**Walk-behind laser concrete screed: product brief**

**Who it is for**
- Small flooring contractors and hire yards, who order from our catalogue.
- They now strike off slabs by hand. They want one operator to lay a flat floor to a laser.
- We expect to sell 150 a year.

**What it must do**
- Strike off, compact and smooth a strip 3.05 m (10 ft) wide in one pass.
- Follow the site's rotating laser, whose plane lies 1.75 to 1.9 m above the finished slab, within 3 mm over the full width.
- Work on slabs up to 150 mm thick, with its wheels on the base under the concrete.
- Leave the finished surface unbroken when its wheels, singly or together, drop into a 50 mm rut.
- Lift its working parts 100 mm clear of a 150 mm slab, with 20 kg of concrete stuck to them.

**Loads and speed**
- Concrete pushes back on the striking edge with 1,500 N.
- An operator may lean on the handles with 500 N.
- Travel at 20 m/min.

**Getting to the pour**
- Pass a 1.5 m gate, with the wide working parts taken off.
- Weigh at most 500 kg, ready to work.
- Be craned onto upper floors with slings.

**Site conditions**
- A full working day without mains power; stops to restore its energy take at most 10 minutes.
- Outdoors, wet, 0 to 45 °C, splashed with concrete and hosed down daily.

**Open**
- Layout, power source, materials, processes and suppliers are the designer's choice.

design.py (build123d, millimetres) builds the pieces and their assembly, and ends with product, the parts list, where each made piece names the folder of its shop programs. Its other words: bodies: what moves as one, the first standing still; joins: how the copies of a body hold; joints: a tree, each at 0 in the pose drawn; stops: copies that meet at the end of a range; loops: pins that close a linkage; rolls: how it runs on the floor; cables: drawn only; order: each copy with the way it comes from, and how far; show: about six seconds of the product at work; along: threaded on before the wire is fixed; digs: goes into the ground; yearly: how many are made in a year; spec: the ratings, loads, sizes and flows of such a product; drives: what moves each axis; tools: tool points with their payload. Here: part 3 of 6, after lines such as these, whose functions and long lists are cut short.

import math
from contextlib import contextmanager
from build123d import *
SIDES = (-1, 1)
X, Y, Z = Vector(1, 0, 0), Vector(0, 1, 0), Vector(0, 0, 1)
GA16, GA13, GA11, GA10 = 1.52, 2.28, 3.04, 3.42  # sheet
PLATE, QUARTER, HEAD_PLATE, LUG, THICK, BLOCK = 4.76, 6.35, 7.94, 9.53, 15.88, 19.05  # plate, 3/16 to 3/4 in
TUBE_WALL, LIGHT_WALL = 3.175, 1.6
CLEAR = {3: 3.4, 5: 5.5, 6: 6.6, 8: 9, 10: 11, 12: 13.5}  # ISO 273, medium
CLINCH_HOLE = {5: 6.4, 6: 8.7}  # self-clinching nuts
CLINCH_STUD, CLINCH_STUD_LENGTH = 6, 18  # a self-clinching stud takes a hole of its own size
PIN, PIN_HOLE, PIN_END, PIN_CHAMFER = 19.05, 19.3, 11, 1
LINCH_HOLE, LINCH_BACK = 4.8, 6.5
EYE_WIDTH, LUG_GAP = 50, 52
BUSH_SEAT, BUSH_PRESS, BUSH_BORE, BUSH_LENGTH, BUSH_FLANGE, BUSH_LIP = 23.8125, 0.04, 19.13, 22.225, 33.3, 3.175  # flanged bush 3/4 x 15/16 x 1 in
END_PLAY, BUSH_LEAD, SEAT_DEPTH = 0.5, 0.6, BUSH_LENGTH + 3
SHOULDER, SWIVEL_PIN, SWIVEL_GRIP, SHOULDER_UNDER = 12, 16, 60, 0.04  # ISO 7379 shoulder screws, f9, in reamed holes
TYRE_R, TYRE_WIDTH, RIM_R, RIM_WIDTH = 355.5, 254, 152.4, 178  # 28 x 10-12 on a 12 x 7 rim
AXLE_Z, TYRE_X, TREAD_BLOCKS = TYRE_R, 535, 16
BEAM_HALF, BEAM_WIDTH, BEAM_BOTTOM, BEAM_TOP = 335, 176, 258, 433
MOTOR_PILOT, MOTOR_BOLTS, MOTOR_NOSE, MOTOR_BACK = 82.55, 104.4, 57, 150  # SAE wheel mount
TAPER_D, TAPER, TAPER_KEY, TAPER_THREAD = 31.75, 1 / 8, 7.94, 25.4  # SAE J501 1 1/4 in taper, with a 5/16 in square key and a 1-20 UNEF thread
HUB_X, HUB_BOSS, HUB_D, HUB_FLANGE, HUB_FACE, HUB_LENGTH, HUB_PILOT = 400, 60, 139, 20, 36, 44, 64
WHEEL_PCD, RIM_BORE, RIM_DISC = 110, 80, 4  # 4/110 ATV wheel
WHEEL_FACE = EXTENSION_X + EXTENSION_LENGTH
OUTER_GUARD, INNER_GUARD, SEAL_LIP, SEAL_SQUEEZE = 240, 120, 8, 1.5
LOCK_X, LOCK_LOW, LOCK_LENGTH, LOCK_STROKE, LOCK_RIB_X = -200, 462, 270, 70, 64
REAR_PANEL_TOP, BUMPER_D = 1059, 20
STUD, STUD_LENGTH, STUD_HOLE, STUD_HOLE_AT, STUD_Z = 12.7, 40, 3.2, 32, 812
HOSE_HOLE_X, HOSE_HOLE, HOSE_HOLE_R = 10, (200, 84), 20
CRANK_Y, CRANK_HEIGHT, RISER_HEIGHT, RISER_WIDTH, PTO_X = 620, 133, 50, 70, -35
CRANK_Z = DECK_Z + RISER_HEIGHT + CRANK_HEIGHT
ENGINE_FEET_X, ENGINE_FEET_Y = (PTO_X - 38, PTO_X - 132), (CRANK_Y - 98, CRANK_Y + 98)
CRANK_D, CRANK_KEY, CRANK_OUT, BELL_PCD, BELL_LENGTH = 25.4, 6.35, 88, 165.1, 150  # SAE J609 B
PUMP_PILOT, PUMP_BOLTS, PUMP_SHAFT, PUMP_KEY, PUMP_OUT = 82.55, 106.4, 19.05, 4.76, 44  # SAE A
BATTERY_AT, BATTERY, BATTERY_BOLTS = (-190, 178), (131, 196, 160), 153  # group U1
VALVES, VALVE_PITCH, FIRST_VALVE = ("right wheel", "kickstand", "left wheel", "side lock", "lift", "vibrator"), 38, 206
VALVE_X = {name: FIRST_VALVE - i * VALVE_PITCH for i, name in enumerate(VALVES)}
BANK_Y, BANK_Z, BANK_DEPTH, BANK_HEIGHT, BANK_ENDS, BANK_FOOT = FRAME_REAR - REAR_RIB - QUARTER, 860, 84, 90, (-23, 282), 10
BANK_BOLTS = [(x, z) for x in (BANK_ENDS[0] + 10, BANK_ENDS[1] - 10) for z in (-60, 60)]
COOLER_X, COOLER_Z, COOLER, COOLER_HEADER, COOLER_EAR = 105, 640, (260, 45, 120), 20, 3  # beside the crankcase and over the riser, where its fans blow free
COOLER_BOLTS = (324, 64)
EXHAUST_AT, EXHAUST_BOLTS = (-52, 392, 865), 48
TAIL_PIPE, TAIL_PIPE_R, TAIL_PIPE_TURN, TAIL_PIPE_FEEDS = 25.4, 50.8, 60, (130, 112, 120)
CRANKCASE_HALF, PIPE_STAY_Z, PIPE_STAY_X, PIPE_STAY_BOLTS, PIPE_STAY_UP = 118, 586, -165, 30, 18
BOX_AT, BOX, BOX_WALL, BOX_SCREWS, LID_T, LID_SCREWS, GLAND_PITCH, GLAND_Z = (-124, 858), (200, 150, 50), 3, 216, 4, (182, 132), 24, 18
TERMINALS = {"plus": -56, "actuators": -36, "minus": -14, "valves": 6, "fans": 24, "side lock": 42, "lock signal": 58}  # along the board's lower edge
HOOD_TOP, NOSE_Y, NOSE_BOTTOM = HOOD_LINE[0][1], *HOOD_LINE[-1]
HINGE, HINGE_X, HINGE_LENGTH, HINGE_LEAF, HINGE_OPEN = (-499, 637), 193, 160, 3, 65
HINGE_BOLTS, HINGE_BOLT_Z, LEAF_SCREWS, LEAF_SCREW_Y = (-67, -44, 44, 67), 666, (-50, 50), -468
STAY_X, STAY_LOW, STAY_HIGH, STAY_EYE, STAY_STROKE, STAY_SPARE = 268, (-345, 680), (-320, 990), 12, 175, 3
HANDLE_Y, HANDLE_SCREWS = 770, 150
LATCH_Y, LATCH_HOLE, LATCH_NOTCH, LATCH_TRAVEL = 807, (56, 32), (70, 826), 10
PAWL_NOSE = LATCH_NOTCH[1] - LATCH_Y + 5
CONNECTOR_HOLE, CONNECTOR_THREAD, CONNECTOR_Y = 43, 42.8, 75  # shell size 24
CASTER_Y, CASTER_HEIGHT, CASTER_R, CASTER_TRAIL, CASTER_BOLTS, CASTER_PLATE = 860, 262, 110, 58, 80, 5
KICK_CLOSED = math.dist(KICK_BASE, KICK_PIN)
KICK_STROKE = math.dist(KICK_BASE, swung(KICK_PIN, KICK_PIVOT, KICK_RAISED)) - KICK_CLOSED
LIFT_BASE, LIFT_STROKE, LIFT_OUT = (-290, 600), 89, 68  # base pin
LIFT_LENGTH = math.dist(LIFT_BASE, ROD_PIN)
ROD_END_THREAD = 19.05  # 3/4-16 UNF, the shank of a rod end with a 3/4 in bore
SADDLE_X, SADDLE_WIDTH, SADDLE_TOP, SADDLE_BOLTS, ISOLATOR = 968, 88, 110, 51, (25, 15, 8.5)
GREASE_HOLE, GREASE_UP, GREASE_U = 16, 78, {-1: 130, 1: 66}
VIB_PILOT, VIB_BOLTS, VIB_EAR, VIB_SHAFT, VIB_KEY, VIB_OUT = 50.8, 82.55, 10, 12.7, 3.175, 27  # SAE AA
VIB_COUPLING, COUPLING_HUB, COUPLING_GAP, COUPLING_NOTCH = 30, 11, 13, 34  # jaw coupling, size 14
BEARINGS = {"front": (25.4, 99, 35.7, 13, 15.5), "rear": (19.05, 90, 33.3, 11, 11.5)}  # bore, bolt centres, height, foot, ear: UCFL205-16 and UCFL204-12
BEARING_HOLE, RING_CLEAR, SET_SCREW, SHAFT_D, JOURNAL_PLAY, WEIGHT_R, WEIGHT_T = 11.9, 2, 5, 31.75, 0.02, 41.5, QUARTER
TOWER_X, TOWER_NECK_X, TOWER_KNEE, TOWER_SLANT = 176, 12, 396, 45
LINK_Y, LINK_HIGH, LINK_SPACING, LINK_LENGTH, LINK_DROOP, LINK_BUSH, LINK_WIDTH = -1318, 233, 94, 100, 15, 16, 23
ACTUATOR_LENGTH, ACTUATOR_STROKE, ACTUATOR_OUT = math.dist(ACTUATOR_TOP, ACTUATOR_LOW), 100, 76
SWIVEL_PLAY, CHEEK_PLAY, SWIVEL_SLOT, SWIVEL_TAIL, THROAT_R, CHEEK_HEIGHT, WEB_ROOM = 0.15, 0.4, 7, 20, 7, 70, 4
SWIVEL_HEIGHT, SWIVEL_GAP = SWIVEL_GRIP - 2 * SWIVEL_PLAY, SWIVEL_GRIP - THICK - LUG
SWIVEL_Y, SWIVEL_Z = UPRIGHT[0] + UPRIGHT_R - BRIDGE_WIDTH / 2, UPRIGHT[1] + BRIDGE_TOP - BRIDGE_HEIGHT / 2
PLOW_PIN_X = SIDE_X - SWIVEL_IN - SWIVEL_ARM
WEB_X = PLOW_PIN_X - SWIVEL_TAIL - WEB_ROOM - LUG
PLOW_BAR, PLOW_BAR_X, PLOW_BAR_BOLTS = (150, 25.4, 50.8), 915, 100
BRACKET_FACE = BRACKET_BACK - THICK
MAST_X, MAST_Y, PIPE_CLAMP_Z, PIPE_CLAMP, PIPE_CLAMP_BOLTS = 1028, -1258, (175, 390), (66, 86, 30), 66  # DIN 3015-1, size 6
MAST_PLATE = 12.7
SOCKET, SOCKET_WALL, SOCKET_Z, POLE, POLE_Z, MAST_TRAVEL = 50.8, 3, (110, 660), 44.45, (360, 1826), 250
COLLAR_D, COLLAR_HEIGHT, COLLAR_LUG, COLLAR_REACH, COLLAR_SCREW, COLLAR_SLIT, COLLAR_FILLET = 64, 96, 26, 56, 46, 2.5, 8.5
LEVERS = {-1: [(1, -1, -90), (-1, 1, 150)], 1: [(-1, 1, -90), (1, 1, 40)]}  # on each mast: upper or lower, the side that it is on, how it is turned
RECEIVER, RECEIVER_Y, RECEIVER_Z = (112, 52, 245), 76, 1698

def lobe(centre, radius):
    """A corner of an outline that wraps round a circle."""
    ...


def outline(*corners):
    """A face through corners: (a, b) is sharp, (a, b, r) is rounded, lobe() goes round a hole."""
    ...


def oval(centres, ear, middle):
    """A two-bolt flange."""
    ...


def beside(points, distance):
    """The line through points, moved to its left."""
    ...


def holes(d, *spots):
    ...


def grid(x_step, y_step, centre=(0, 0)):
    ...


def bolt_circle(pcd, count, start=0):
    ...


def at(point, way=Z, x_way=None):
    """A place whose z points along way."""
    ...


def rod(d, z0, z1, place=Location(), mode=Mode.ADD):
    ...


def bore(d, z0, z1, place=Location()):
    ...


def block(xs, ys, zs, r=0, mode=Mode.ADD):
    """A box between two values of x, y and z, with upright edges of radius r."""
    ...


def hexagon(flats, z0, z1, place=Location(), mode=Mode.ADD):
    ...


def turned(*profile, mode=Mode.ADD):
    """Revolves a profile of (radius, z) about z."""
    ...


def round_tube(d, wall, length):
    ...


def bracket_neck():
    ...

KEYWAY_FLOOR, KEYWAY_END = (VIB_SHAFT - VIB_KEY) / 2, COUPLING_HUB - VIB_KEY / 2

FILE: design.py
def make_plow_bracket():
    """Carries the plow on its swivel, and rises as the mast plate's gusset."""
    with BuildPart() as p:
        with BuildSketch(Plane.XZ):
            add(outline((832, 62, 8), (1000, 62, 8), (1000, 402, 4), (982, 402, 4), (950, 200, 12), (WEB_X - 6, 200, 6), (WEB_X - 6, 116, 10)))
            holes(SWIVEL_PIN, (PLOW_PIN_X, SWIVEL_Z))
        extrude(amount=THICK / 2, both=True)
    return p.part


def make_plow_web():
    """Stands the cheek off the bracket."""
    with BuildPart() as p:
        Box(LUG, SWIVEL_GAP, CHEEK_HEIGHT)
    return p.part


def make_plow_cheek():
    """Carries the other end of the plow's pin, which is its origin."""
    root, half = WEB_X - PLOW_PIN_X, CHEEK_HEIGHT / 2
    with BuildPart() as p:
        with BuildSketch(Plane.XZ):
            add(outline((root, -half), (SWIVEL_TAIL, -half, 15), (SWIVEL_TAIL, half, 15), (root, half)))
            holes(SWIVEL_PIN, (0, 0))
        extrude(amount=LUG / 2, both=True)
    return p.part


def make_plow_bar():
    """Lies between the plow's ribs."""
    with BuildPart() as p:
        Box(*PLOW_BAR)
        for s in SIDES:
            bore(8, -PLOW_BAR[1], PLOW_BAR[1], at((s * PLOW_BAR_BOLTS / 2, 0, 0), Y))
    return p.part


def make_mast_plate():
    low, high, front = PIPE_CLAMP_Z[0] - 24, PIPE_CLAMP_Z[1] + 24, MAST_Y - PIPE_CLAMP[1] / 2 - 1
    with BuildPart() as p:
        with BuildSketch(Plane.YZ):
            add(outline((BRACKET_FACE, low), (BRACKET_FACE, high, 8), (front, high, 8), (front, low, 8)))
            holes(6, *[spot for z in PIPE_CLAMP_Z for spot in grid(PIPE_CLAMP_BOLTS, 0, (MAST_Y, z))])
        extrude(amount=MAST_PLATE / 2, both=True)
    return p.part


def make_mast_socket():
    return round_tube(SOCKET, SOCKET_WALL, SOCKET_Z[1] - SOCKET_Z[0])


def make_mast_pole():
    return round_tube(POLE, LIGHT_WALL, POLE_Z[1] - POLE_Z[0])


def collar_outline():
    with BuildSketch() as section:
        Circle(COLLAR_D / 2)
        Rectangle(COLLAR_LUG, COLLAR_REACH, align=(Align.CENTER, Align.MAX))
        fillet(section.vertices().group_by(Axis.Y)[1], COLLAR_FILLET)
        fillet(section.vertices().group_by(Axis.Y)[0], 2)
    return section.face()


COLLAR_BORES, COLLAR_CROSS_SLIT = (SOCKET + 0.1, POLE + 0.1), 12


def mast_clamp(levers):
    """A slit collar: its lower half grips the socket, its upper half the pole. Each lever screws into the lug beyond the slit."""
    with BuildPart() as p:
        extrude(collar_outline(), COLLAR_HEIGHT / 2, both=True)
        for s, d in zip(SIDES, COLLAR_BORES):
            bore(d, 0, s * COLLAR_HEIGHT / 2)
        for level, side, _ in levers:
            screw = at((0, -COLLAR_SCREW, level * COLLAR_HEIGHT / 4), X * side)
            bore(8, -COLLAR_LUG / 2, 0, screw)
            bore(CLEAR[8], 0, COLLAR_LUG / 2, screw)
        block((-COLLAR_SLIT / 2, COLLAR_SLIT / 2), (-COLLAR_REACH, 0), (-COLLAR_HEIGHT, COLLAR_HEIGHT), mode=Mode.SUBTRACT)
        block((-COLLAR_D, COLLAR_D), (-COLLAR_REACH, -COLLAR_CROSS_SLIT), (0, COLLAR_SLIT), mode=Mode.SUBTRACT)
    return p.part


def make_left_mast_clamp():
    return mast_clamp(LEVERS[-1])


def make_right_mast_clamp():
    return mast_clamp(LEVERS[1])


# ================================================================ bought: fasteners
HEX_HEAD = {6: (10, 4), 8: (13, 5.3), 10: (16, 6.4), 12: (18, 7.5)}  # across flats, height

CAP_HEAD = {5: (8.5, 5, 4), 10: (16, 10, 8), 12: (18, 12, 10)}  # diameter, height, key
BUTTON_HEAD = {3: (5.7, 1.65, 2), 5: (9.5, 2.75, 3), 6: (10.5, 3.3, 4), 8: (14, 4.4, 5)}
NYLOCK = {6: (5.2, 7), 8: (6.8, 9.2), 10: (8.4, 11.4), 12: (10.8, 14.4)}  # height of the hexagon, overall


def make_hex_bolt(d, length):
    with BuildPart() as p:
        hexagon(HEX_HEAD[d][0], 0, HEX_HEAD[d][1])
        rod(d, -length, 0)
    return p.part


def make_cap_screw(d, length):
    head, height, key = CAP_HEAD[d]
    with BuildPart() as p:
        rod(head, 0, height)
        rod(d, -length, 0)
        hexagon(key, height / 2, height, mode=Mode.SUBTRACT)
    return p.part


def make_button_screw(d, length):
    head, height, key = BUTTON_HEAD[d]
    with BuildPart() as p:
        turned((0, -length), (d / 2, -length), (d / 2, 0), (head / 2, 0), (head / 2, height / 4), (0.7 * key, height), (0, height))
        hexagon(key, height / 3, height, mode=Mode.SUBTRACT)
    return p.part


def make_tapping_screw():
    with BuildPart() as p:
        turned((0, -13), (0.4, -13), (2.1, -9.6), (2.1, 0), (4, 0), (4, 2), (2.6, 3.4), (0, 3.4))
    return p.part


def make_lock_nut(d):
    flats = HEX_HEAD[d][0]
    with BuildPart() as p:
        hexagon(flats, 0, NYLOCK[d][0])
        rod(0.9 * flats, 0, NYLOCK[d][1])
        Hole(d / 2)
    return p.part


def make_thin_nut(d, flats, height):
    with BuildPart() as p:
        hexagon(flats, 0, height)
        Hole(d / 2)
    return p.part


CLINCH_BODY = {5: (8.7, 2), 6: (11, 4)}  # diameter, height


def make_clinch_nut(d):
    with BuildPart() as p:
        rod(CLINCH_BODY[d][0], 0, CLINCH_BODY[d][1])
        rod(CLINCH_HOLE[d], -0.9, 0)
        Hole(d / 2)
    return p.part


def make_clinch_stud():
    """z = 0 is the sheet's far face, in which its head lies flush."""
    with BuildPart() as p:
        rod(CLINCH_STUD, 0, CLINCH_STUD_LENGTH)
        chamfer(p.edges().sort_by(Axis.Z)[-1], 0.6)
    return p.part


def make_washer(inside, outside, t):
    with BuildPart() as p:
        rod(outside, 0, t)
        Hole(inside / 2)
    return p.part


SHOULDER_SCREWS = {8: (13, 5.5, 4, 6, 11), 12: (18, 9, 6, 10, 16), 16: (24, 11, 8, 12, 18)}  # head, its height, key, thread, its length


def make_shoulder_screw(d, length):
    head, height, key, thread, threaded = SHOULDER_SCREWS[d]
    with BuildPart() as p:
        rod(head, 0, height)
        rod(d - SHOULDER_UNDER, -length, 0)
        rod(thread, -length - threaded, -length)
        hexagon(key, height / 2, height, mode=Mode.SUBTRACT)
    return p.part


def make_linch_pin():
    """z runs through the hole, x out along the pin that it keeps."""
    with BuildPart() as p:
        rod(LINCH_HOLE - 0.3, -20, 10)
        block((-4, 4), (-4, 4), (10, 19))
        with Locations(Pos(0, 0, 15) * Rot(0, 65, 0) * Pos(19, 0, 0)):
            Torus(19, 1.5)
    return p.part


def make_pivot_bush():
    outside, inside = (BUSH_SEAT + BUSH_PRESS) / 2, BUSH_BORE / 2
    with BuildPart() as p:
        turned((inside, -BUSH_LENGTH), (outside - BUSH_LEAD, -BUSH_LENGTH), (outside, 1 - BUSH_LENGTH), (outside, 0), (BUSH_FLANGE / 2, 0),
               (BUSH_FLANGE / 2, BUSH_LIP), (inside + BUSH_LEAD, BUSH_LIP), (inside, BUSH_LIP - BUSH_LEAD))
    return p.part


def make_grease_nipple():
    with BuildPart() as p:
        turned((0, -5.5), (3, -5.5), (3, 3), (2.3, 5.5), (3.2, 7.5), (2.3, 10), (0, 10))
        hexagon(7, 0, 3)
    return p.part


def make_link_bush():
    return round_tube(LINK_BUSH, (LINK_BUSH - SHOULDER - 0.02) / 2, LINK_WIDTH)


def make_isolator():
    """An M8 stud below, an M8 socket above."""
    with BuildPart() as p:
        rod(ISOLATOR[0], 0, ISOLATOR[1])
        rod(8, -18, 0)
        bore(8, ISOLATOR[1] - ISOLATOR[2], ISOLATOR[1])
    return p.part


def make_cable_tie(big, small, apart):
    """Drawn round two diameters."""
    with BuildPart() as p:
        with BuildSketch():
            add(outline(lobe((0, 0), big / 2 + 1.2), lobe((apart, 0), small / 2 + 1.2)))
            add(outline(lobe((0, 0), big / 2), lobe((apart, 0), small / 2)), mode=Mode.SUBTRACT)
        extrude(amount=2.4, both=True)
    return p.part


def make_grommet(hole, t):
    inside, seat, lip = hole / 2 - 3, hole / 2, hole / 2 + 2
    with BuildPart() as p:
        turned((inside, -2), (lip, -2), (lip, 0), (seat, 0), (seat, t), (lip, t), (lip, t + 2), (inside, t + 2))
    return p.part


def make_tube_plug(d, wall):
    """Its ribs are drawn at the size of the bore that they grip."""
    with BuildPart() as p:
        turned((0, 0), (d / 2 - wall - 2, 0), (d / 2 - wall - 2, -14), (d / 2 - wall - 1, -14), (d / 2 - wall, -12), (d / 2 - wall, 0), (d / 2, 0), (d / 2 - 1, 2), (0, 2))
    return p.part


def make_edge_trim():
    """Lines the hoses' opening in the deck."""
    with BuildPart() as p:
        for grow, zs, mode in ((4, (-2, 0), Mode.ADD), (0, (0, GA10), Mode.ADD), (4, (GA10, GA10 + 2), Mode.ADD), (-2, (-2, GA10 + 2), Mode.SUBTRACT)):
            block(*[(-size / 2 - grow, size / 2 + grow) for size in HOSE_HOLE], zs, HOSE_HOLE_R + grow, mode)
    return p.part


# ================================================================ bought: wheels
TYRE_HALF, TREAD_DEPTH, TYRE_WALL = TYRE_WIDTH / 2, 19, 9
CHEVRON = [(-55, -6), (-55, 6), (0, 13), (45, 33), (52, 21), (18, 0), (52, -21), (45, -33), (0, -13)]
SHOULDER_LUG = [(-8, 40), (20, 66), (28, 98), (22, 140), (2, 140), (6, 98), (0, 76), (-20, 53)]
SHOULDER_SIDE = [(TYRE_R - 1, 38), (TYRE_R - 7, 86), (TYRE_R - 20, 118), (TYRE_R - 32, TYRE_HALF), (294, TYRE_HALF), (290, 106), (320, 80), (328, 38)]


def tyre_solid(*half):
    """The solid ring inside a half section that runs from the bead to the crown."""
    section = outline(*half, *[(c[0], -c[1], *c[2:]) for c in half[::-1]])
    return Solid.revolve(Plane.XZ * section, 360, Axis.Z)


def make_tyre():
    crown, bead, half_step = TYRE_R - TREAD_DEPTH, RIM_WIDTH / 2, 180 / TREAD_BLOCKS
    with BuildPart() as lugs:
        extrude(Plane.YZ.offset(280) * outline(*CHEVRON), 90, dir=X)
        add(Solid.make_cylinder(TYRE_R, TYRE_WIDTH, Plane.XY.offset(-TYRE_HALF).rotated((0, 0, 180))), mode=Mode.INTERSECT)
        for s in SIDES:
            with BuildPart(mode=Mode.PRIVATE) as shoulder:
                extrude(Plane.YZ.offset(280) * outline(*[(t, s * w) for t, w in SHOULDER_LUG]), 90, dir=X)
                extrude(Plane.XZ * outline(*[(r, s * w) for r, w in SHOULDER_SIDE]), 40, both=True, mode=Mode.INTERSECT)
            add(shoulder.part.rotate(Axis.Z, half_step))
    with BuildPart() as p:
        add(tyre_solid((RIM_R, bead), (168, bead), (235, TYRE_HALF + 8, 110), (crown - 12, TYRE_HALF - 14, 40), (crown, 42)))
        with PolarLocations(0, TREAD_BLOCKS):
            add(lugs.part)
        add(tyre_solid((RIM_R, bead - 14), (172, bead - 12), (236, TYRE_HALF - TYRE_WALL), (crown - 36, TYRE_HALF - 30), (crown - TYRE_WALL, 42)), mode=Mode.SUBTRACT)
    return p.part


def make_rim():
    """A 12 x 7 drop-centre rim with a deep dish; z = 0 is the tyre's middle."""
    bead, disc, well = RIM_WIDTH / 2, WHEEL_FACE - TYRE_X, 136
    half = [(166, bead + 8), (163, bead), (RIM_R, bead), (RIM_R, bead - 26), (well, bead - 44)]
    line = half + [(r, -z) for r, z in half[::-1]]
    with BuildPart() as p:
        turned(*line, *beside(line, -2.5)[::-1])
        turned((RIM_BORE / 2, disc), (well - 1, disc), (well - 1, disc + 16), (well - 12, disc + RIM_DISC), (RIM_BORE / 2, disc + RIM_DISC))
        for spot in bolt_circle(WHEEL_PCD, 4, 45):
            bore(12.5, disc, disc + RIM_DISC, Pos(*spot))
    return p.part


MOTOR_PORTS = grid(36, 0)


def make_wheel_motor():
    """z = 0 is its mounting face."""
    with BuildPart() as p:
        block((-66, 66), (-66, 66), (-24, 0), 14)
        turned((0, -MOTOR_BACK), (52, -MOTOR_BACK), (60, 8 - MOTOR_BACK), (60, -70), (54, -64), (54, -24), (0, -24))
        rod(MOTOR_PILOT, 0, MOTOR_NOSE)
        for spot in MOTOR_PORTS:
            hexagon(22, -MOTOR_BACK - 16, -MOTOR_BACK, Pos(*spot))
        for spot in grid(MOTOR_BOLTS, MOTOR_BOLTS):
            bore(12, -24, 0, Pos(*spot))
        bore(TAPER_D + 0.06, -10, MOTOR_NOSE)
        bore(44, -16.1, -9.9)
    return p.part


def make_motor_shaft():
    start, length, stud = HUB_X - BEAM_HALF, HUB_LENGTH - 2, TAPER_THREAD / 2
    key = [((TAPER_D - TAPER * z + s * TAPER_KEY) / 2, start + z) for z, s in ((6, -1), (6, 1), (36, 1), (36, -1))]
    with BuildPart() as p:
        turned((0, -16), (21.9, -16), (21.9, -10), (TAPER_D / 2, -10), (TAPER_D / 2, start), ((TAPER_D - TAPER * length) / 2, start + length), (stud, start + length),
               (stud, start + length + 18), (0, start + length + 18))
        extrude(Plane.XZ * outline(*key), TAPER_KEY / 2 - 0.02, both=True)
    return p.part


def make_guard_seal(d):
    """A channel of rubber on the guard's edge; its lip is drawn free, and presses on the hub or the guard disc."""
    outside, inside, lip = d / 2, d / 2 - GA13, SEAL_LIP + SEAL_SQUEEZE
    with BuildPart() as p:
        turned((inside - 2, -8), (inside, -8), (inside, 0), (outside, 0), (outside, -8), (outside + 2, -8), (outside + 2, 2), (outside, lip), (outside - 1.5, lip), (inside - 2, 2))
    return p.part


# ================================================================ bought: cylinders; z runs from the base pin, which lies along x
EYE_D, PISTON, PORT_HEIGHT = 32, 30, 16
CYLINDERS = {  # barrel, bore, rod, closed length, stroke, the way that the ports face, their places
    "lift": (60.3, 50.8, 25.4, LIFT_LENGTH - LIFT_OUT, LIFT_STROKE, -X, (75, 320)),
    "lock": (47.6, 38.1, 19.05, LOCK_LENGTH - LOCK_STROKE / 2, LOCK_STROKE, Y, (55, 165)),
    "kickstand": (47.6, 38.1, 19.05, KICK_CLOSED, KICK_STROKE, X, (55, 190)),
}
GLAND_BACK, PISTON_BACK = 42, 72  # from the rod's pin, closed
LIFT_PORTS = [at((-CYLINDERS["lift"][0] / 2 - PORT_HEIGHT, 0, z), -X, Y) for z in CYLINDERS["lift"][6][1:]]  # the rod end's, which takes an elbow
BYPASS = at((0, 54, 110), Y)  # the end of the side lock's solenoid


def make_barrel(which):
    barrel, inside, shaft, closed, stroke, way, ports = CYLINDERS[which]
    with BuildPart() as p:
        rod(EYE_D, -EYE_WIDTH / 2, EYE_WIDTH / 2, at((0, 0, 0), X))
        turned((0, 12), (15, 12), (22, 38), (barrel / 2, 44), (barrel / 2, closed - GLAND_BACK - 2), (barrel / 2 - 2, closed - GLAND_BACK), (0, closed - GLAND_BACK))
        for z in ports:
            hexagon(19, barrel / 2 - 4, barrel / 2 + PORT_HEIGHT, at(Z * z, way))
        if which == "lock":
            block((-16, 16), (16, 36), (85, 135), 3)
            rod(28, -18, 0, BYPASS)
        if which == "kickstand":
            block((16, 40), (-16, 16), (75, 160), 3)  # its two counterbalance valves
            for z in (97, 138):
                hexagon(19, 16, 34, at((28, 0, z), Y))
        if which == "lift":
            for place in LIFT_PORTS:
                bore(14, -13, 0, place)
        bore(PIN + 0.1, -EYE_WIDTH, EYE_WIDTH, at((0, 0, 0), X))
        bore(shaft + 0.06, closed - PISTON_BACK, closed)
        bore(inside, closed - PISTON_BACK - PISTON - stroke, closed - PISTON_BACK)
    return p.part


def make_piston_rod(which):
    """Its origin is the rod's pin."""
    _, inside, shaft, _, stroke, _, _ = CYLINDERS[which]
    with BuildPart() as p:
        rod(EYE_D, -EYE_WIDTH / 2, EYE_WIDTH / 2, at((0, 0, 0), X))
        rod(shaft, -PISTON_BACK - stroke, 0)
        rod(inside - 0.06, -PISTON_BACK - stroke - PISTON, -PISTON_BACK - stroke)
        bore(PIN + 0.1, -EYE_WIDTH, EYE_WIDTH, at((0, 0, 0), X))
    return p.part


def make_rod_end():
    """z runs from its eye toward the link."""
    with BuildPart() as p:
        rod(44, -8.5, 8.5, at((0, 0, 0), X))
        rod(27, 0.2 - TOWER_NECK_X, TOWER_NECK_X - 0.2, at((0, 0, 0), X))
        rod(ROD_END_THREAD, 15, 88)
        bore(PIN + 0.05, -20, 20, at((0, 0, 0), X))
    return p.part


def make_link_lock_pin():
    """A pin with a wire bail that snaps over its tip."""
    with BuildPart() as p:
        rod(8, -32, 0)
        rod(13, 0, 5)
        with Locations(Pos(24, 0, 2.5)):
            Torus(20, 1.4)
    return p.part


# ================================================================ bought: caster; its origin is the middle of its top plate
CASTER_AXLE = at((0, CASTER_TRAIL, CASTER_R - CASTER_HEIGHT), X)


def make_caster_plate():
    with BuildPart() as p:
        block((-53, 53), (-53, 53), (-CASTER_PLATE, 0), 10)
        turned((0, -30), (16, -30), (16, -25.1), (10, -25.1), (10, -13), (36, -13), (36, -CASTER_PLATE), (0, -CASTER_PLATE))
        for spot in grid(CASTER_BOLTS, CASTER_BOLTS):
            bore(CLEAR[8], -CASTER_PLATE, 0, Pos(*spot))
    return p.part


def make_caster_fork():
    axle = (CASTER_TRAIL, CASTER_R - CASTER_HEIGHT)
    with BuildPart() as p:
        extrude(Plane.YZ * outline((-36, -20), (38, -20), lobe(axle, 18)), 41, both=True)
        block((-37, 37), (-60, 120), (-CASTER_HEIGHT, -25), mode=Mode.SUBTRACT)
        rod(72, -20, -13.1)
        bore(20.1, -25, -13)
        rod(16, -41, 41, CASTER_AXLE)
        for s in SIDES:
            hexagon(19, 41, 49, at((0, *axle), X * s))
    return p.part


def make_caster_hub():
    with BuildPart() as p:
        half = [(8.05, 36.5), (18, 36.5), (20, 14), (52, 12), (58, 26), (62, 26)]
        turned(*half, *[(r, -z) for r, z in half[::-1]])
    return p.part


def make_caster_tyre():
    with BuildPart() as p:
        add(tyre_solid((62, 24), (84, 36, 24), (CASTER_R, 22, 16)))
        for z in (-12, -4, 4, 12):
            turned((CASTER_R - 3, z - 1), (CASTER_R + 1, z - 1), (CASTER_R + 1, z + 1), (CASTER_R - 3, z + 1), mode=Mode.SUBTRACT)
    return p.part


# ================================================================ bought: engine and pump, about the crank at the engine's face
ALONG_CRANK = at((0, 0, 0), X, Y)
CYLINDER_BLOCK = Rot(65, 0, 0)
STARTER = at((0, 150, 0), X)
OUTLET = at(Vector(*EXHAUST_AT) - (PTO_X, CRANK_Y, CRANK_Z), -Z, X)
STAY_BOSSES = [at((PIPE_STAY_X + s * PIPE_STAY_BOLTS / 2 - PTO_X, -CRANKCASE_HALF, PIPE_STAY_Z + PIPE_STAY_UP - CRANK_Z), -Y) for s in SIDES]


def make_engine():
    with BuildPart() as p:
        extrude(Plane.YZ * outline((-CRANKCASE_HALF, -CRANK_HEIGHT), (CRANKCASE_HALF, -CRANK_HEIGHT), (CRANKCASE_HALF, 115, 50), (-CRANKCASE_HALF, 115, 50)), 170, dir=-X)
        with Locations(Pos(-100, 0, 0) * CYLINDER_BLOCK):
            with Locations((0, 0, 170)):
                Box(90, 90, 170)
            with Locations(*[(0, 0, z) for z in range(150, 230, 14)]):
                Box(124, 124, 5)  # cooling fins
        rod(66, -165, -20, STARTER)
        block((-150, -30), (100, 150), (-20, 20))
        block((-150, -40), (-20, 100), (100, 140))
        block((-95, -25), (-190, -120), (100, 172))
        extrude(Plane.XZ.offset(60) * outline(*[(x, z, 25) for x, z in ((-110, 170), (0, 170), (0, 290), (-110, 290))]), 190, dir=-Y)  # silencer, in its guard
        with Locations(OUTLET):
            Box(44, EXHAUST_BOLTS + 22, 36, align=(Align.CENTER, Align.CENTER, Align.MAX))
        bore(TAIL_PIPE - 2 * LIGHT_WALL, -30, 0, OUTLET)
        for spot in grid(0, EXHAUST_BOLTS):
            bore(8, -18, 0, OUTLET * Pos(*spot))
        for place in STAY_BOSSES:
            bore(8, -24, 0, place)
        for x in ENGINE_FEET_X:
            for y in ENGINE_FEET_Y:
                bore(10, 0, 24, Pos(x - PTO_X, y - CRANK_Y, -CRANK_HEIGHT))
        for spot in bolt_circle(BELL_PCD, 4, 45):
            bore(8, -20, 0, ALONG_CRANK * Pos(*spot))
        bore(35.06, -40, 0, ALONG_CRANK)
        bore(50, -46.1, -39.9, ALONG_CRANK)
    return p.part


def make_engine_shroud():
    """The fan's housing, with the recoil starter."""
    with BuildPart() as p:
        turned((0, 0), (128, 0), (128, 70, 20), (96, 72), (80, 120, 10), (0, 120))
        with PolarLocations(91, 18), Locations((0, 0, 96)):
            Box(18, 9, 30, mode=Mode.SUBTRACT)
    return p.part


def make_fuel_tank():
    """7 litres, with the air cleaner beside it."""
    with BuildPart() as p:
        block((-240, -10), (-45, 200), (140, 290), 35)
        fillet(p.edges().group_by(Axis.Z)[-1], 20)
        rod(70, 290, 312, Pos(-125, 90, 0))
        block((-240, -125), (-240, -40), (176, 280), 20)
    return p.part


def keyed(d, key, z0, z1, place=Location(), play=0, mode=Mode.ADD):
    """A shaft with its key toward x, or the bore for one."""
    rod(d + play, z0, z1, place, mode)
    with Locations(place * Pos(d / 4 + key / 4, 0, (z0 + z1) / 2)):
        Box(d / 2 + key / 2 + play, key + play, z1 - z0, mode=mode)


def make_crankshaft():
    with BuildPart() as p:
        turned((0, -46), (24.9, -46), (24.9, -40), (17.5, -40), (17.5, 4), (0, 4))
        keyed(CRANK_D, CRANK_KEY, 4, CRANK_OUT)
    return p.part


def make_jaw_coupling():
    with BuildPart() as p:
        rod(64.5, CRANK_OUT - 32, BELL_LENGTH - PUMP_OUT + 28)
        for z in (CRANK_OUT, BELL_LENGTH - PUMP_OUT - 2):
            turned((28, z), (33, z), (33, z + 2), (28, z + 2), mode=Mode.SUBTRACT)
        keyed(CRANK_D, CRANK_KEY, CRANK_OUT - 32, CRANK_OUT, play=0.04, mode=Mode.SUBTRACT)
        keyed(PUMP_SHAFT, PUMP_KEY, BELL_LENGTH - PUMP_OUT, BELL_LENGTH, play=0.04, mode=Mode.SUBTRACT)
    return p.part


def make_bell_housing():
    with BuildPart() as p:
        turned((54, 0), (95, 0), (95, 10), (60, 10), (60, BELL_LENGTH - 24), (68, BELL_LENGTH - 20), (68, BELL_LENGTH), (PUMP_PILOT / 2 + 0.03, BELL_LENGTH),
               (PUMP_PILOT / 2 + 0.03, BELL_LENGTH - 20), (54, BELL_LENGTH - 26))
        for spot in bolt_circle(BELL_PCD, 4, 45):
            bore(CLEAR[8], 0, 10, Pos(*spot))
        for spot in grid(PUMP_BOLTS, 0):
            bore(10, BELL_LENGTH - 20, BELL_LENGTH, Pos(*spot))
    return p.part


PUMP_INLET, PUMP_OUTLET = at((-42, -25, 107), -X), at((0, 60, 135), Y)
PUMP_SENSE, PUMP_DRAIN = at((0, 95, 72), Y), at((-42, 35, 40), -X)


def make_pump():
    """z = 0 is its flange."""
    with BuildPart() as p:
        extrude(oval(PUMP_BOLTS, 13, 48), 12, dir=Z)
        block((-42, 42), (-60, 60), (12, 160), 12)
        block((-20, 20), (60, 95), (40, 105), 4)  # load-sensing compensator
        rod(PUMP_PILOT, -6, 0)
        for spot in grid(PUMP_BOLTS, 0):
            bore(CLEAR[10], 0, 12, Pos(*spot))
        bore(22, -16, 0, PUMP_INLET)
        for place in (PUMP_OUTLET, PUMP_SENSE, PUMP_DRAIN):
            bore(14, -14, 0, place)
        bore(PUMP_SHAFT + 0.06, -6, 30)
        bore(30, 29.9, 36.1)
    return p.part


def make_pump_shaft():
    with BuildPart() as p:
        rod(29.8, 30, 36)
        rod(PUMP_SHAFT, -14, 30)
        keyed(PUMP_SHAFT, PUMP_KEY, -PUMP_OUT, -14)
    return p.part


# ================================================================ bought: hydraulics, screwed in at z = 0
FITTING_LENGTH, BARB_LENGTH, FILTER_INLET = 50, 40, (0, 62, 30)


def make_hose_end():
    """The port's adapter, and the hose's swivel nut and ferrule."""
    with BuildPart() as p:
        rod(14, -11, FITTING_LENGTH)
        hexagon(19, 0, 7)
        hexagon(19, 12, 25)
        rod(19, 28, FITTING_LENGTH)
        Hole(4)
    return p.part


HOSE_KNEE, HOSE_LEG = at((0, 0, 24), Y), 50


def make_hose_elbow():
    """A hose end that leaves square to its port, toward y."""
    knee = HOSE_KNEE.position.Z
    with BuildPart() as p:
        rod(14, -11, knee)
        hexagon(19, 0, 7)
        block((-8, 8), (-8, 8), (knee - 8, knee + 8), 3)
        rod(14, 0, HOSE_LEG, HOSE_KNEE)
        hexagon(19, 13, 26, HOSE_KNEE)
        rod(19, 28, HOSE_LEG, HOSE_KNEE)
        bore(8, -11, knee + 5)
        bore(7.5, 0, HOSE_LEG, HOSE_KNEE)
    return p.part


def make_suction_hose_end():
    """A barb, with the end of the hose and its worm-drive clip."""
    with BuildPart() as p:
        rod(22, -11, 0)
        hexagon(27, 0, 9)
        rod(24, 9, BARB_LENGTH)
        rod(26, 18, 30)
        block((-9, 9), (12, 21), (19, 29))
        Hole(8)
    return p.part


def make_port_plug():
    with BuildPart() as p:
        rod(14, -11, 0)
        hexagon(19, 0, 7)
    return p.part


COIL_Z, COIL_PLUG, INLET_X = BANK_HEIGHT / 2 + 30, 30, 248
WORK_PORTS = {name: [at((x, -BANK_DEPTH, z), -Y) for z in (-20, 20)] for name, x in VALVE_X.items()}
INLET_PORTS = [at((INLET_X, y, s * BANK_HEIGHT / 2), Z * s, X) for y, s in ((-28, 1), (-42, -1), (-64, 1))]  # pressure, tank, load signal
BANK_PORTS = [place for places in WORK_PORTS.values() for place in places] + INLET_PORTS
COILS = [at((x, -BANK_DEPTH / 2, s * COIL_Z), -Y) for x in VALVE_X.values() for s in SIDES]
GALLERY = at((INLET_X, -28, 0), -X)


def make_valve_bank():
    """An inlet, six sections and an end cover on tie rods; y = 0 is its mounting face."""
    half = BANK_HEIGHT / 2
    with BuildPart() as p:
        block(BANK_ENDS, (2 - BANK_DEPTH, 0), (2 - half, half - 2))
        block((FIRST_VALVE + VALVE_PITCH / 2, BANK_ENDS[1]), (-BANK_DEPTH, 0), (-half, half))
        for x in VALVE_X.values():
            block((x + 1 - VALVE_PITCH / 2, x - 1 + VALVE_PITCH / 2), (-BANK_DEPTH, 0), (-half, half))
            rod(16, -COIL_Z - 32, COIL_Z + 32, Pos(x, -BANK_DEPTH / 2, 0))
        for place in COILS:
            rod(36, -26, 26, Pos(place.position))
            rod(14, 0, COIL_PLUG, place)
        for x, z in BANK_BOLTS:
            block((x - 10, x + 10), (-BANK_FOOT, 0), sorted((0, z + math.copysign(11, z))))
            bore(CLEAR[8], -BANK_FOOT, 0, at((x, 0, z), Y))
        for place in BANK_PORTS:
            bore(14, -14, 0, place)
        bore(10, -half, 0, INLET_PORTS[0])
        bore(10, -5, INLET_X, GALLERY)
    return p.part


COOLER_HALF, FAN_DEPTH, FAN_D = COOLER[0] / 2 + COOLER_HEADER, 38, 114
COOLER_PORTS = [at((COOLER_HALF, -COOLER[1] / 2, 10), X, Z), at((COOLER_HALF - 10, -COOLER[1], -36), -Y)]
COOLER_SEATS = [at((x, -COOLER_EAR, z), -Y) for x, z in grid(*COOLER_BOLTS)]
FAN_PLUG = at((0, -COOLER[1] - FAN_DEPTH, 8 - COOLER[2] / 2), -Y)


def make_oil_cooler():
    """A core between two headers, and two guarded fans that draw air through it; its origin is the middle of its inlet face."""
    width, depth, height = COOLER
    zs = (-height / 2, height / 2)
    with BuildPart() as p:
        extrude(Plane.XZ * outline(*[(i * (COOLER_BOLTS[0] / 2 + 10), j * (COOLER_BOLTS[1] / 2 + 10), 6) for i, j in ((-1, -1), (1, -1), (1, 1), (-1, 1))]), COOLER_EAR, dir=-Y)
        block((-COOLER_HALF, COOLER_HALF), (-depth, 0), zs, 3)
        block((-height, height), (-depth - FAN_DEPTH, -depth), zs)
        for z in range(9 - height // 2, height // 2 - 7, 12):
            block((10 - width / 2, width / 2 - 10), (-depth, 0), (z, z + 7), mode=Mode.SUBTRACT)
        for s in SIDES:
            fan = at((s * height / 2, -depth, 0), -Y, X)
            bore(FAN_D, 0, FAN_DEPTH - 2, fan)
            rod(48, 4, FAN_DEPTH, fan)
            with BuildSketch(Plane(fan)):
                Circle(FAN_D / 2)
                with GridLocations(0, 8, 1, 15):
                    Rectangle(FAN_D, 2, mode=Mode.SUBTRACT)
                Circle(24, mode=Mode.SUBTRACT)
            extrude(amount=FAN_DEPTH, mode=Mode.SUBTRACT)
        rod(12, 0, 10, FAN_PLUG)
        for place in COOLER_PORTS:
            bore(14, -14, 0, place)
        for place in COOLER_SEATS:
            bore(CLEAR[6], -COOLER_EAR, 0, place)
    return p.part


def make_filler_cap():
    with BuildPart() as p:
        rod(22, -13, 0)
        hexagon(30, 0, 10)
        turned((0, 10), (36, 10), (36, 48, 8), (0, 48))
    return p.part


def make_return_filter():
    with BuildPart() as p:
        rod(22, -13, 0)
        rod(18, -140, -13)  # its outlet pipe ends under the oil
        hexagon(32, 0, 12)
        block((-38, 38), (-38, 38), (12, 50), 14)
        hexagon(22, 0, 30, at(FILTER_INLET, -Y))
        turned((0, 50), (46.5, 50), (46.5, 190, 12), (0, 190))
    return p.part


COUPLER_TOP, COUPLER_BOTTOM = 165, -62


def make_quick_coupler():
    """A bulkhead nipple and its socket, ISO 7241 A, with both hose ends."""
    with BuildPart() as p:
        rod(22, -18, 0)
        for d, z0, z1 in ((18, COUPLER_BOTTOM, -18), (17, 0, 130), (29, 42, 72), (20, 128, COUPLER_TOP)):
            rod(d, z0, z1)
        for flats, z0, z1 in ((27, 0, 10), (22, 18, 36), (25, 72, 94), (20, 106, 120)):
            hexagon(flats, z0, z1)
    return p.part


ELBOW_KNEE, ELBOW_TURN, ELBOW_LENGTH = 22, 35, 62
ELBOW_LEG = Pos(0, 0, ELBOW_KNEE) * Rot(-ELBOW_TURN, 0, 0)


def make_motor_elbow():
    with BuildPart() as p:
        rod(14, -10, ELBOW_KNEE)
        hexagon(19, 0, 9)
        with Locations((0, 0, ELBOW_KNEE)):
            Sphere(9.5)
        rod(13, 0, 36, ELBOW_LEG)
        hexagon(19, 12, 26, ELBOW_LEG)
        rod(20, 34, ELBOW_LENGTH, ELBOW_LEG)
    return p.part


# ================================================================ bought: vibrator
VIB_MOTOR_DROP, VIB_MOTOR_HALF, VIB_MOTOR_LENGTH, VIB_PORT = 12, 33, 44, 24


def make_vibrator_motor():
    """z = 0 is its flange, its shaft points to -z, y is up."""
    with BuildPart() as p:
        block((-VIB_MOTOR_HALF, VIB_MOTOR_HALF), (-VIB_MOTOR_DROP - 38, 38 - VIB_MOTOR_DROP), (0, VIB_MOTOR_LENGTH), 10)
        block((-13, 13), (-VIB_BOLTS, 13 - VIB_BOLTS / 2), (0, VIB_MOTOR_LENGTH), 10, Mode.SUBTRACT)  # room for the lower screw
        extrude(bracket_neck(), 10, dir=Z)
        rod(VIB_PILOT, -6, 0)
        for spot in grid(48, 54, (0, -VIB_MOTOR_DROP)):
            hexagon(13, VIB_MOTOR_LENGTH, VIB_MOTOR_LENGTH + 5, Pos(*spot))
        for s in SIDES:
            bore(CLEAR[10], 0, 10, Pos(0, s * VIB_BOLTS / 2))
            bore(14, -12, 0, at((s * VIB_MOTOR_HALF, -VIB_MOTOR_DROP, VIB_PORT), X * s))
        bore(VIB_SHAFT + 0.06, -6, 20)
        bore(20, 19.9, 26.1)
    return p.part


def make_vibrator_motor_shaft():
    """z runs along the eccentric shaft from the motor's flange."""
    with BuildPart() as p:
        rod(19.8, -26, -20)
        rod(VIB_SHAFT, -20, VIB_OUT)
        keyed(VIB_SHAFT, VIB_KEY, VIB_OUT - COUPLING_HUB, VIB_OUT)
    return p.part


def make_vibrator_coupling():
    """z = 0 is the tip of the eccentric shaft."""
    with BuildPart() as p:
        rod(VIB_COUPLING, -COUPLING_GAP - COUPLING_HUB, COUPLING_HUB)
        for z in (-COUPLING_GAP, -1.5):
            turned((13, z), (16, z), (16, z + 1.5), (13, z + 1.5), mode=Mode.SUBTRACT)
        for z in (-COUPLING_GAP - COUPLING_HUB, 0):
            keyed(VIB_SHAFT, VIB_KEY, z, z + COUPLING_HUB, play=0.03, mode=Mode.SUBTRACT)
    return p.part


def make_shaft_key():
    with BuildPart() as p:
        block((KEYWAY_FLOOR, KEYWAY_FLOOR + VIB_KEY), (-VIB_KEY / 2, VIB_KEY / 2), (0, KEYWAY_END))
    return p.part


def make_blanking_plug():
    r = GREASE_HOLE / 2
    with BuildPart() as p:
        turned((0, -3), (r - 1, -3), (r + 0.5, 0), (r - 0.1, 0), (r - 0.1, GA13), (r + 1.5, GA13), (r + 1, GA13 + 1.2), (0, GA13 + 1.5))
    return p.part


def make_bearing_housing(which):
    bore_d, centres, height, foot, ear = BEARINGS[which]
    with BuildPart() as p:
        extrude(oval(centres, ear, bore_d / 2 + 21), foot, dir=Z)
        rod(bore_d + 40, 0, height - 9)
        bore(bore_d + 10.06, 0, height)
        bore(bore_d + 20, 9.9, 20.1)
        for spot in grid(centres, 0):
            bore(BEARING_HOLE, 0, foot, Pos(*spot))
    return p.part


def set_screw_hole(which):
    """It points up, away from the weights, where a key reaches it while the cover is off."""
    return at((0, 0, BEARINGS[which][2] - 4.5), Y if which == "rear" else -Y)


def make_set_screw():
    with BuildPart() as p:
        turned((0, -SET_SCREW), (1.75, -SET_SCREW), (SET_SCREW / 2, 0.75 - SET_SCREW), (SET_SCREW / 2, 0), (0, 0))
        hexagon(2.5, -2, 0, mode=Mode.SUBTRACT)
    return p.part


def make_bearing_ring(which):
    bore_d, _, height, _, _ = BEARINGS[which]
    with BuildPart() as p:
        rod(bore_d + 10, RING_CLEAR, height)
        rod(bore_d + 19.9, 10, 20)
        Hole(bore_d / 2)
        bore(SET_SCREW, 0, bore_d, set_screw_hole(which))
    return p.part


# ================================================================ bought: plow actuators and masts
ACTUATOR_TUBE, ACTUATOR_ROD, ACTUATOR_EYE = 194, 20, LINK_WIDTH
ACTUATOR_PLUNGER = ACTUATOR_LENGTH - ACTUATOR_OUT + ACTUATOR_STROKE - ACTUATOR_TUBE + 10


def make_actuator():
    """z runs down from its top eye; the motor lies toward -y."""
    with BuildPart() as p:
        rod(24, -ACTUATOR_EYE / 2, ACTUATOR_EYE / 2, at((0, 0, 0), X))
        block((-ACTUATOR_EYE / 2, ACTUATOR_EYE / 2), (-9, 9), (0, 28))
        block((-20, 20), (-58, 18), (27, 52), 12)  # gear case
        block((-18, 18), (-16, 16), (52, ACTUATOR_TUBE), 6)
        rod(38, 52, 122, Pos(0, -37, 0))  # motor
        bore(LINK_BUSH, -20, 20, at((0, 0, 0), X))
        bore(ACTUATOR_ROD + 0.06, 100, ACTUATOR_TUBE)
        bore(26, ACTUATOR_TUBE - 20 - ACTUATOR_STROKE, ACTUATOR_TUBE - 10)
    return p.part


def make_actuator_rod():
    with BuildPart() as p:
        rod(24, -ACTUATOR_EYE / 2, ACTUATOR_EYE / 2, at((0, 0, 0), X))
        rod(ACTUATOR_ROD, -ACTUATOR_PLUNGER, 0)
        rod(25.9, -ACTUATOR_PLUNGER - 10, -ACTUATOR_PLUNGER)
        bore(LINK_BUSH, -20, 20, at((0, 0, 0), X))
    return p.part

def make_pipe_clamp_half():
    """z runs out from the mast's axis, y along it."""
    depth, length, width = PIPE_CLAMP
    with BuildPart() as p:
        block((-length / 2, length / 2), (-width / 2, width / 2), (0.5, depth / 2), 6)
        bore(SOCKET, -width, width, at((0, 0, 0), Y))
        with Locations(*grid(PIPE_CLAMP_BOLTS, 0)):
            Hole(CLEAR[6] / 2)
    return p.part


def make_pipe_clamp_cover():
    with BuildPart() as p:
        block((-PIPE_CLAMP[1] / 2, PIPE_CLAMP[1] / 2), (-PIPE_CLAMP[2] / 2, PIPE_CLAMP[2] / 2), (0, 3), 6)
        with Locations(*grid(PIPE_CLAMP_BOLTS, 0)):
            Hole(CLEAR[6] / 2)
    return p.part


def make_clamp_lever():
    with BuildPart() as p:
        rod(8, -25, 0)
        turned((0, 0), (7, 0), (7, 12), (9.5, 12), (9.5, 32, 3), (0, 32))
        extrude(Plane.XZ * outline((0, 20), (58, 36), (76, 38, 3), (76, 48, 3), (56, 45), (0, 31)), 6, both=True)
    return p.part


def make_receiver():
    width, depth, height = RECEIVER
    with BuildPart() as p:
        block((-width / 2, width / 2), (-depth / 2, depth / 2), (-height / 2, height / 2), 20)
        fillet(p.edges().filter_by(Plane.XY), 4)
        for s in SIDES:
            block(sorted((s * 30, s * width)), (-depth, depth), (16 - height / 2, height / 2 - 16), mode=Mode.SUBTRACT)
        block((-20, 20), (0, depth / 2 + 1), (40, 105))  # display
    return p.part


def make_receiver_window():
    width, depth, height = RECEIVER
    with BuildPart() as p:
        extrude(outline((30, 1 - depth / 2), (width / 2 - 1, 1 - depth / 2, 19), (width / 2 - 1, depth / 2 - 1, 19), (30, depth / 2 - 1)), height / 2 - 16, both=True)
    return p.part


def make_receiver_clamp():
    """A saddle and a band round the pole, which the knob draws tight."""
    with BuildPart() as p:
        block((-24, 24), (8 - RECEIVER_Y, -RECEIVER[1] / 2), (-62, 62), 3)
        rod(POLE + 12, -6, 6, Pos(0, -RECEIVER_Y, 0))
        bore(POLE, -62, 62, Pos(0, -RECEIVER_Y, 0))
    return p.part


def make_receiver_knob():
    with BuildPart() as p:
        turned((0, 0), (9, 0), (9, 12), (23, 14), (23, 28, 5), (0, 28))
        with PolarLocations(27, 5), Locations((0, 0, 20)):
            Cylinder(8, 20, mode=Mode.SUBTRACT)
    return p.part


def make_receiver_plug():
    with BuildPart() as p:
        rod(24, 0, 20)
        rod(19, 20, 40)
        rod(15, 0, 30, at((0, 0, 30), X))
    return p.part


PLUG_LENGTH = 130


def make_cord_plug():
    """The two halves of a keyed round connector, with their ring."""
    with BuildPart() as p:
        turned((0, 0), (5, 0), (10, 22), (10, 68), (13, 68), (13, 90), (10, 90), (10, 110), (5, PLUG_LENGTH), (0, PLUG_LENGTH))
    return p.part


# ================================================================ bought: hood fittings
def make_hinge_fixed():
    """x is its pin."""
    half, knuckle = HINGE_LENGTH / 2, HINGE_LENGTH / 5
    with BuildPart() as p:
        block((-half, half), (6.5, 44), (0, HINGE_LEAF))
        for x in (-half, -knuckle / 2, half - knuckle):
            rod(12, x, x + knuckle, at((0, 0, 0), X))
            block((x, x + knuckle), (0, 7), (0, HINGE_LEAF))
        rod(6, -half, half, at((0, 0, 0), X))
        for x in LEAF_SCREWS:
            bore(CLEAR[6], 0, HINGE_LEAF, Pos(x, LEAF_SCREW_Y - HINGE[0], 0))
    return p.part


LEAF_FACE = NOSE_Y + GA13 - HINGE[0]


def make_hinge_moving():
    """Its two tails meet the fixed leaf when the hood is open."""
    half, knuckle = HINGE_LENGTH / 2, HINGE_LENGTH / 5
    with BuildPart() as p:
        block((-half, half), (LEAF_FACE, LEAF_FACE + HINGE_LEAF), (6.5, 44))
        for x in (-knuckle, knuckle):
            with Locations((x, 0, 0)):
                Cylinder(6, knuckle - 0.4, rotation=(0, 90, 0))
                with Locations((0, LEAF_FACE, 0)):
                    Box(knuckle - 0.4, HINGE_LEAF, 7, align=(Align.CENTER, Align.MIN, Align.MIN))
                with Locations(Rot(-HINGE_OPEN, 0, 0)):
                    Box(knuckle - 0.4, 16, 4, align=(Align.CENTER, Align.MIN, Align.MAX))
        bore(6.1, -half, half, at((0, 0, 0), X))
        for x in HINGE_BOLTS:
            bore(CLEAR[8], -5, 5, at((x, 0, HINGE_BOLT_Z - HINGE[1]), Y))
    return p.part


STAY_LENGTH, STAY_BARREL = math.dist(STAY_LOW, STAY_HIGH), 240


def stay_eye():
    rod(16, 0.2 - STAY_EYE / 2, STAY_EYE / 2 - 0.2, at((0, 0, 0), X))
    bore(8.06, -STAY_EYE, STAY_EYE, at((0, 0, 0), X))


def make_gas_spring():
    """z runs down from the hood's pin."""
    with BuildPart() as p:
        rod(8, 0, 26)
        rod(19, 26, STAY_BARREL)
        stay_eye()
        bore(16, STAY_BARREL - STAY_STROKE - 22, STAY_BARREL - 12)
        bore(8.06, STAY_BARREL - 12, STAY_BARREL)
    return p.part


def make_gas_spring_rod():
    """Its origin is the frame's pin."""
    piston = STAY_BARREL - STAY_STROKE - 22 + STAY_SPARE - STAY_LENGTH
    with BuildPart() as p:
        rod(8, piston, 0)
        rod(15.9, piston, piston + 10)
        stay_eye()
    return p.part


def make_hood_handle():
    half = HANDLE_SCREWS / 2
    with BuildPart() as p:
        extrude(Plane.XZ * outline((half + 16, 0), (half - 14, 40, 14), (14 - half, 40, 14), (-half - 16, 0), (14 - half, 0), (26 - half, 28, 8), (half - 26, 28, 8), (half - 14, 0)), 12, both=True)
        for spot in grid(HANDLE_SCREWS, 0):
            bore(6, 0, 11, Pos(*spot))
    return p.part


BUMPER_HEIGHT = HOOD_TOP - GA13 - REAR_PANEL_TOP


def make_bumper():
    with BuildPart() as p:
        rod(BUMPER_D, 0, BUMPER_HEIGHT)
    return p.part


PAWL_HALF, PAWL_TOP, PAWL_T, PAWL_PAD = 15, REAR_PANEL_TOP - GA13 - 0.2 - HOOD_TOP, 6, (-2, 4)


def make_hood_latch():
    """z = 0 is the hood's skin; its pawl is sprung toward y."""
    wide, long = LATCH_HOLE[0] / 2 - 0.1, LATCH_HOLE[1] / 2 - 0.1
    with BuildPart() as p:
        block((-33, 33), (-21, PAWL_NOSE + 3), (0, 3), 4)
        block((-wide, wide), (-long, long), (PAWL_TOP - PAWL_T - 3, 0))
        extrude(Plane.XZ * outline((wide + 0.6, -GA13), (wide, -12), (-wide, -12), (-wide - 0.6, -GA13)), 8, both=True)  # its clips
        for ys, zs in (((PAWL_PAD[0] - LATCH_TRAVEL, PAWL_PAD[1]), (PAWL_TOP, 3)), ((PAWL_PAD[0] - LATCH_TRAVEL, long), (PAWL_TOP - PAWL_T - 0.1, PAWL_TOP + 0.1))):
            block((-PAWL_HALF - 0.1, PAWL_HALF + 0.1), ys, zs, mode=Mode.SUBTRACT)
    return p.part


def make_latch_pawl():
    """Its bevelled tip slams over the rear panel's flange."""
    (heel, toe), low = PAWL_PAD, PAWL_TOP - PAWL_T
    with BuildPart() as p:
        extrude(Plane.YZ * outline((heel, low), (PAWL_NOSE - PAWL_T, low), (PAWL_NOSE, PAWL_TOP), (toe, PAWL_TOP), (toe, 9, 2), (heel, 9, 2)), PAWL_HALF, both=True)
    return p.part


def make_hitch_clip():
    """z runs through the hole; its sprung leg lies on the stud."""
    with BuildPart() as p:
        with BuildLine(Plane.XZ):
            leg = Line((0, -38), (0, 32))
            ring = JernArc(leg @ 1, leg % 1, 11, -220)
            Spline(ring @ 1, (9, 13), (STUD / 2 + 1.6, 0), (4.5, -12), (7, -24), (10, -38), tangents=(ring % 1, (0.3, -1)))
        with BuildSketch(Plane.XY.offset(-38)):
            Circle(1.5)
        sweep()
    return p.part


def make_wing_screw():
    with BuildPart() as p:
        rod(5, -8, 0)
        rod(11, 0, 8)
        extrude(Plane.XZ * outline((5, 2), (16, 10, 3), (14, 18, 3), (0, 8), (-14, 18, 3), (-16, 10, 3), (-5, 2)), 1.5, both=True)
    return p.part


# ================================================================ bought: electrics; the panel's face is z = 0
BATTERY_POSTS, POST_HEIGHT, ROCKER_DEPTH, OPERATOR_DEPTH, TOGGLE_DEPTH = grid(0, 150, (30, 0)), 18, 28, 40, 26


def make_battery():
    with BuildPart() as p:
        block((-BATTERY[0] / 2, BATTERY[0] / 2), (-BATTERY[1] / 2, BATTERY[1] / 2), (0, BATTERY[2]), 6)
        for spot in BATTERY_POSTS:
            rod(18, BATTERY[2], BATTERY[2] + POST_HEIGHT, Pos(*spot))
    return p.part


FUSE_OUT = (-42, 0, 28)


def make_post_fuse():
    """Clamps round the battery's plus post."""
    with BuildPart() as p:
        block((-56, 14), (-14, 14), (2, 14), 4)
        rod(22, 14, FUSE_OUT[2], Pos(*FUSE_OUT[:2]))
        bore(18, 0, POST_HEIGHT)
    return p.part


def make_flanged_box(screws, size, sockets, face_sockets=()):
    """A sealed unit with two ears, and keyed plugs in its underside and its face."""
    with BuildPart() as p:
        block((-screws / 2 - 8, screws / 2 + 8), (-size[1] / 2, size[1] / 2), (0, 3), 4)
        block((-size[0] / 2, size[0] / 2), (-size[1] / 2, size[1] / 2), (0, size[2]), 4)
        for x in sockets:
            rod(18, 0, SOCKET_LENGTH, at((x, -size[1] / 2, size[2] / 2), -Y))
        for spot in face_sockets:
            rod(22, 0, SOCKET_LENGTH, Pos(*spot, size[2]))
        for spot in grid(screws, 0):
            bore(CLEAR[5], 0, 3, Pos(*spot))
    return p.part


CONTROL_BOX, CONTROL_SOCKETS, CONTROL_FACE = (176, 110, 60), (-70, -45, -20, 5), [(-50, 0), (-15, 0), (20, 0), (55, 0)]
SENSOR_BOX, RELAY_BOX, RELAY_SOCKETS, SOCKET_LENGTH, CONNECTOR_OUT, CONNECTOR_IN = (44, 40, 30), (42, 36, 46), (-10, 10), 14, 60, 28


def make_console_connector():
    """A keyed round connector with its plug."""
    with BuildPart() as p:
        turned((0, -CONNECTOR_IN), (19, -CONNECTOR_IN), (19, -14), (CONNECTOR_THREAD / 2, -14), (CONNECTOR_THREAD / 2, 0), (25, 0), (25, 3), (20, 3), (20, 10), (25, 10), (25, 30),
               (19, 32), (19, 46), (11, CONNECTOR_OUT), (0, CONNECTOR_OUT))
    return p.part


GLANDS = {name: at(((i - 3) * GLAND_PITCH, -BOX[1] / 2, GLAND_Z), -Y) for i, name in enumerate(TERMINALS)}
GLAND_LENGTH, GLAND_BORES = 22, dict(zip(TERMINALS, (5, 8, 5, 8, 5, 4, 4)))
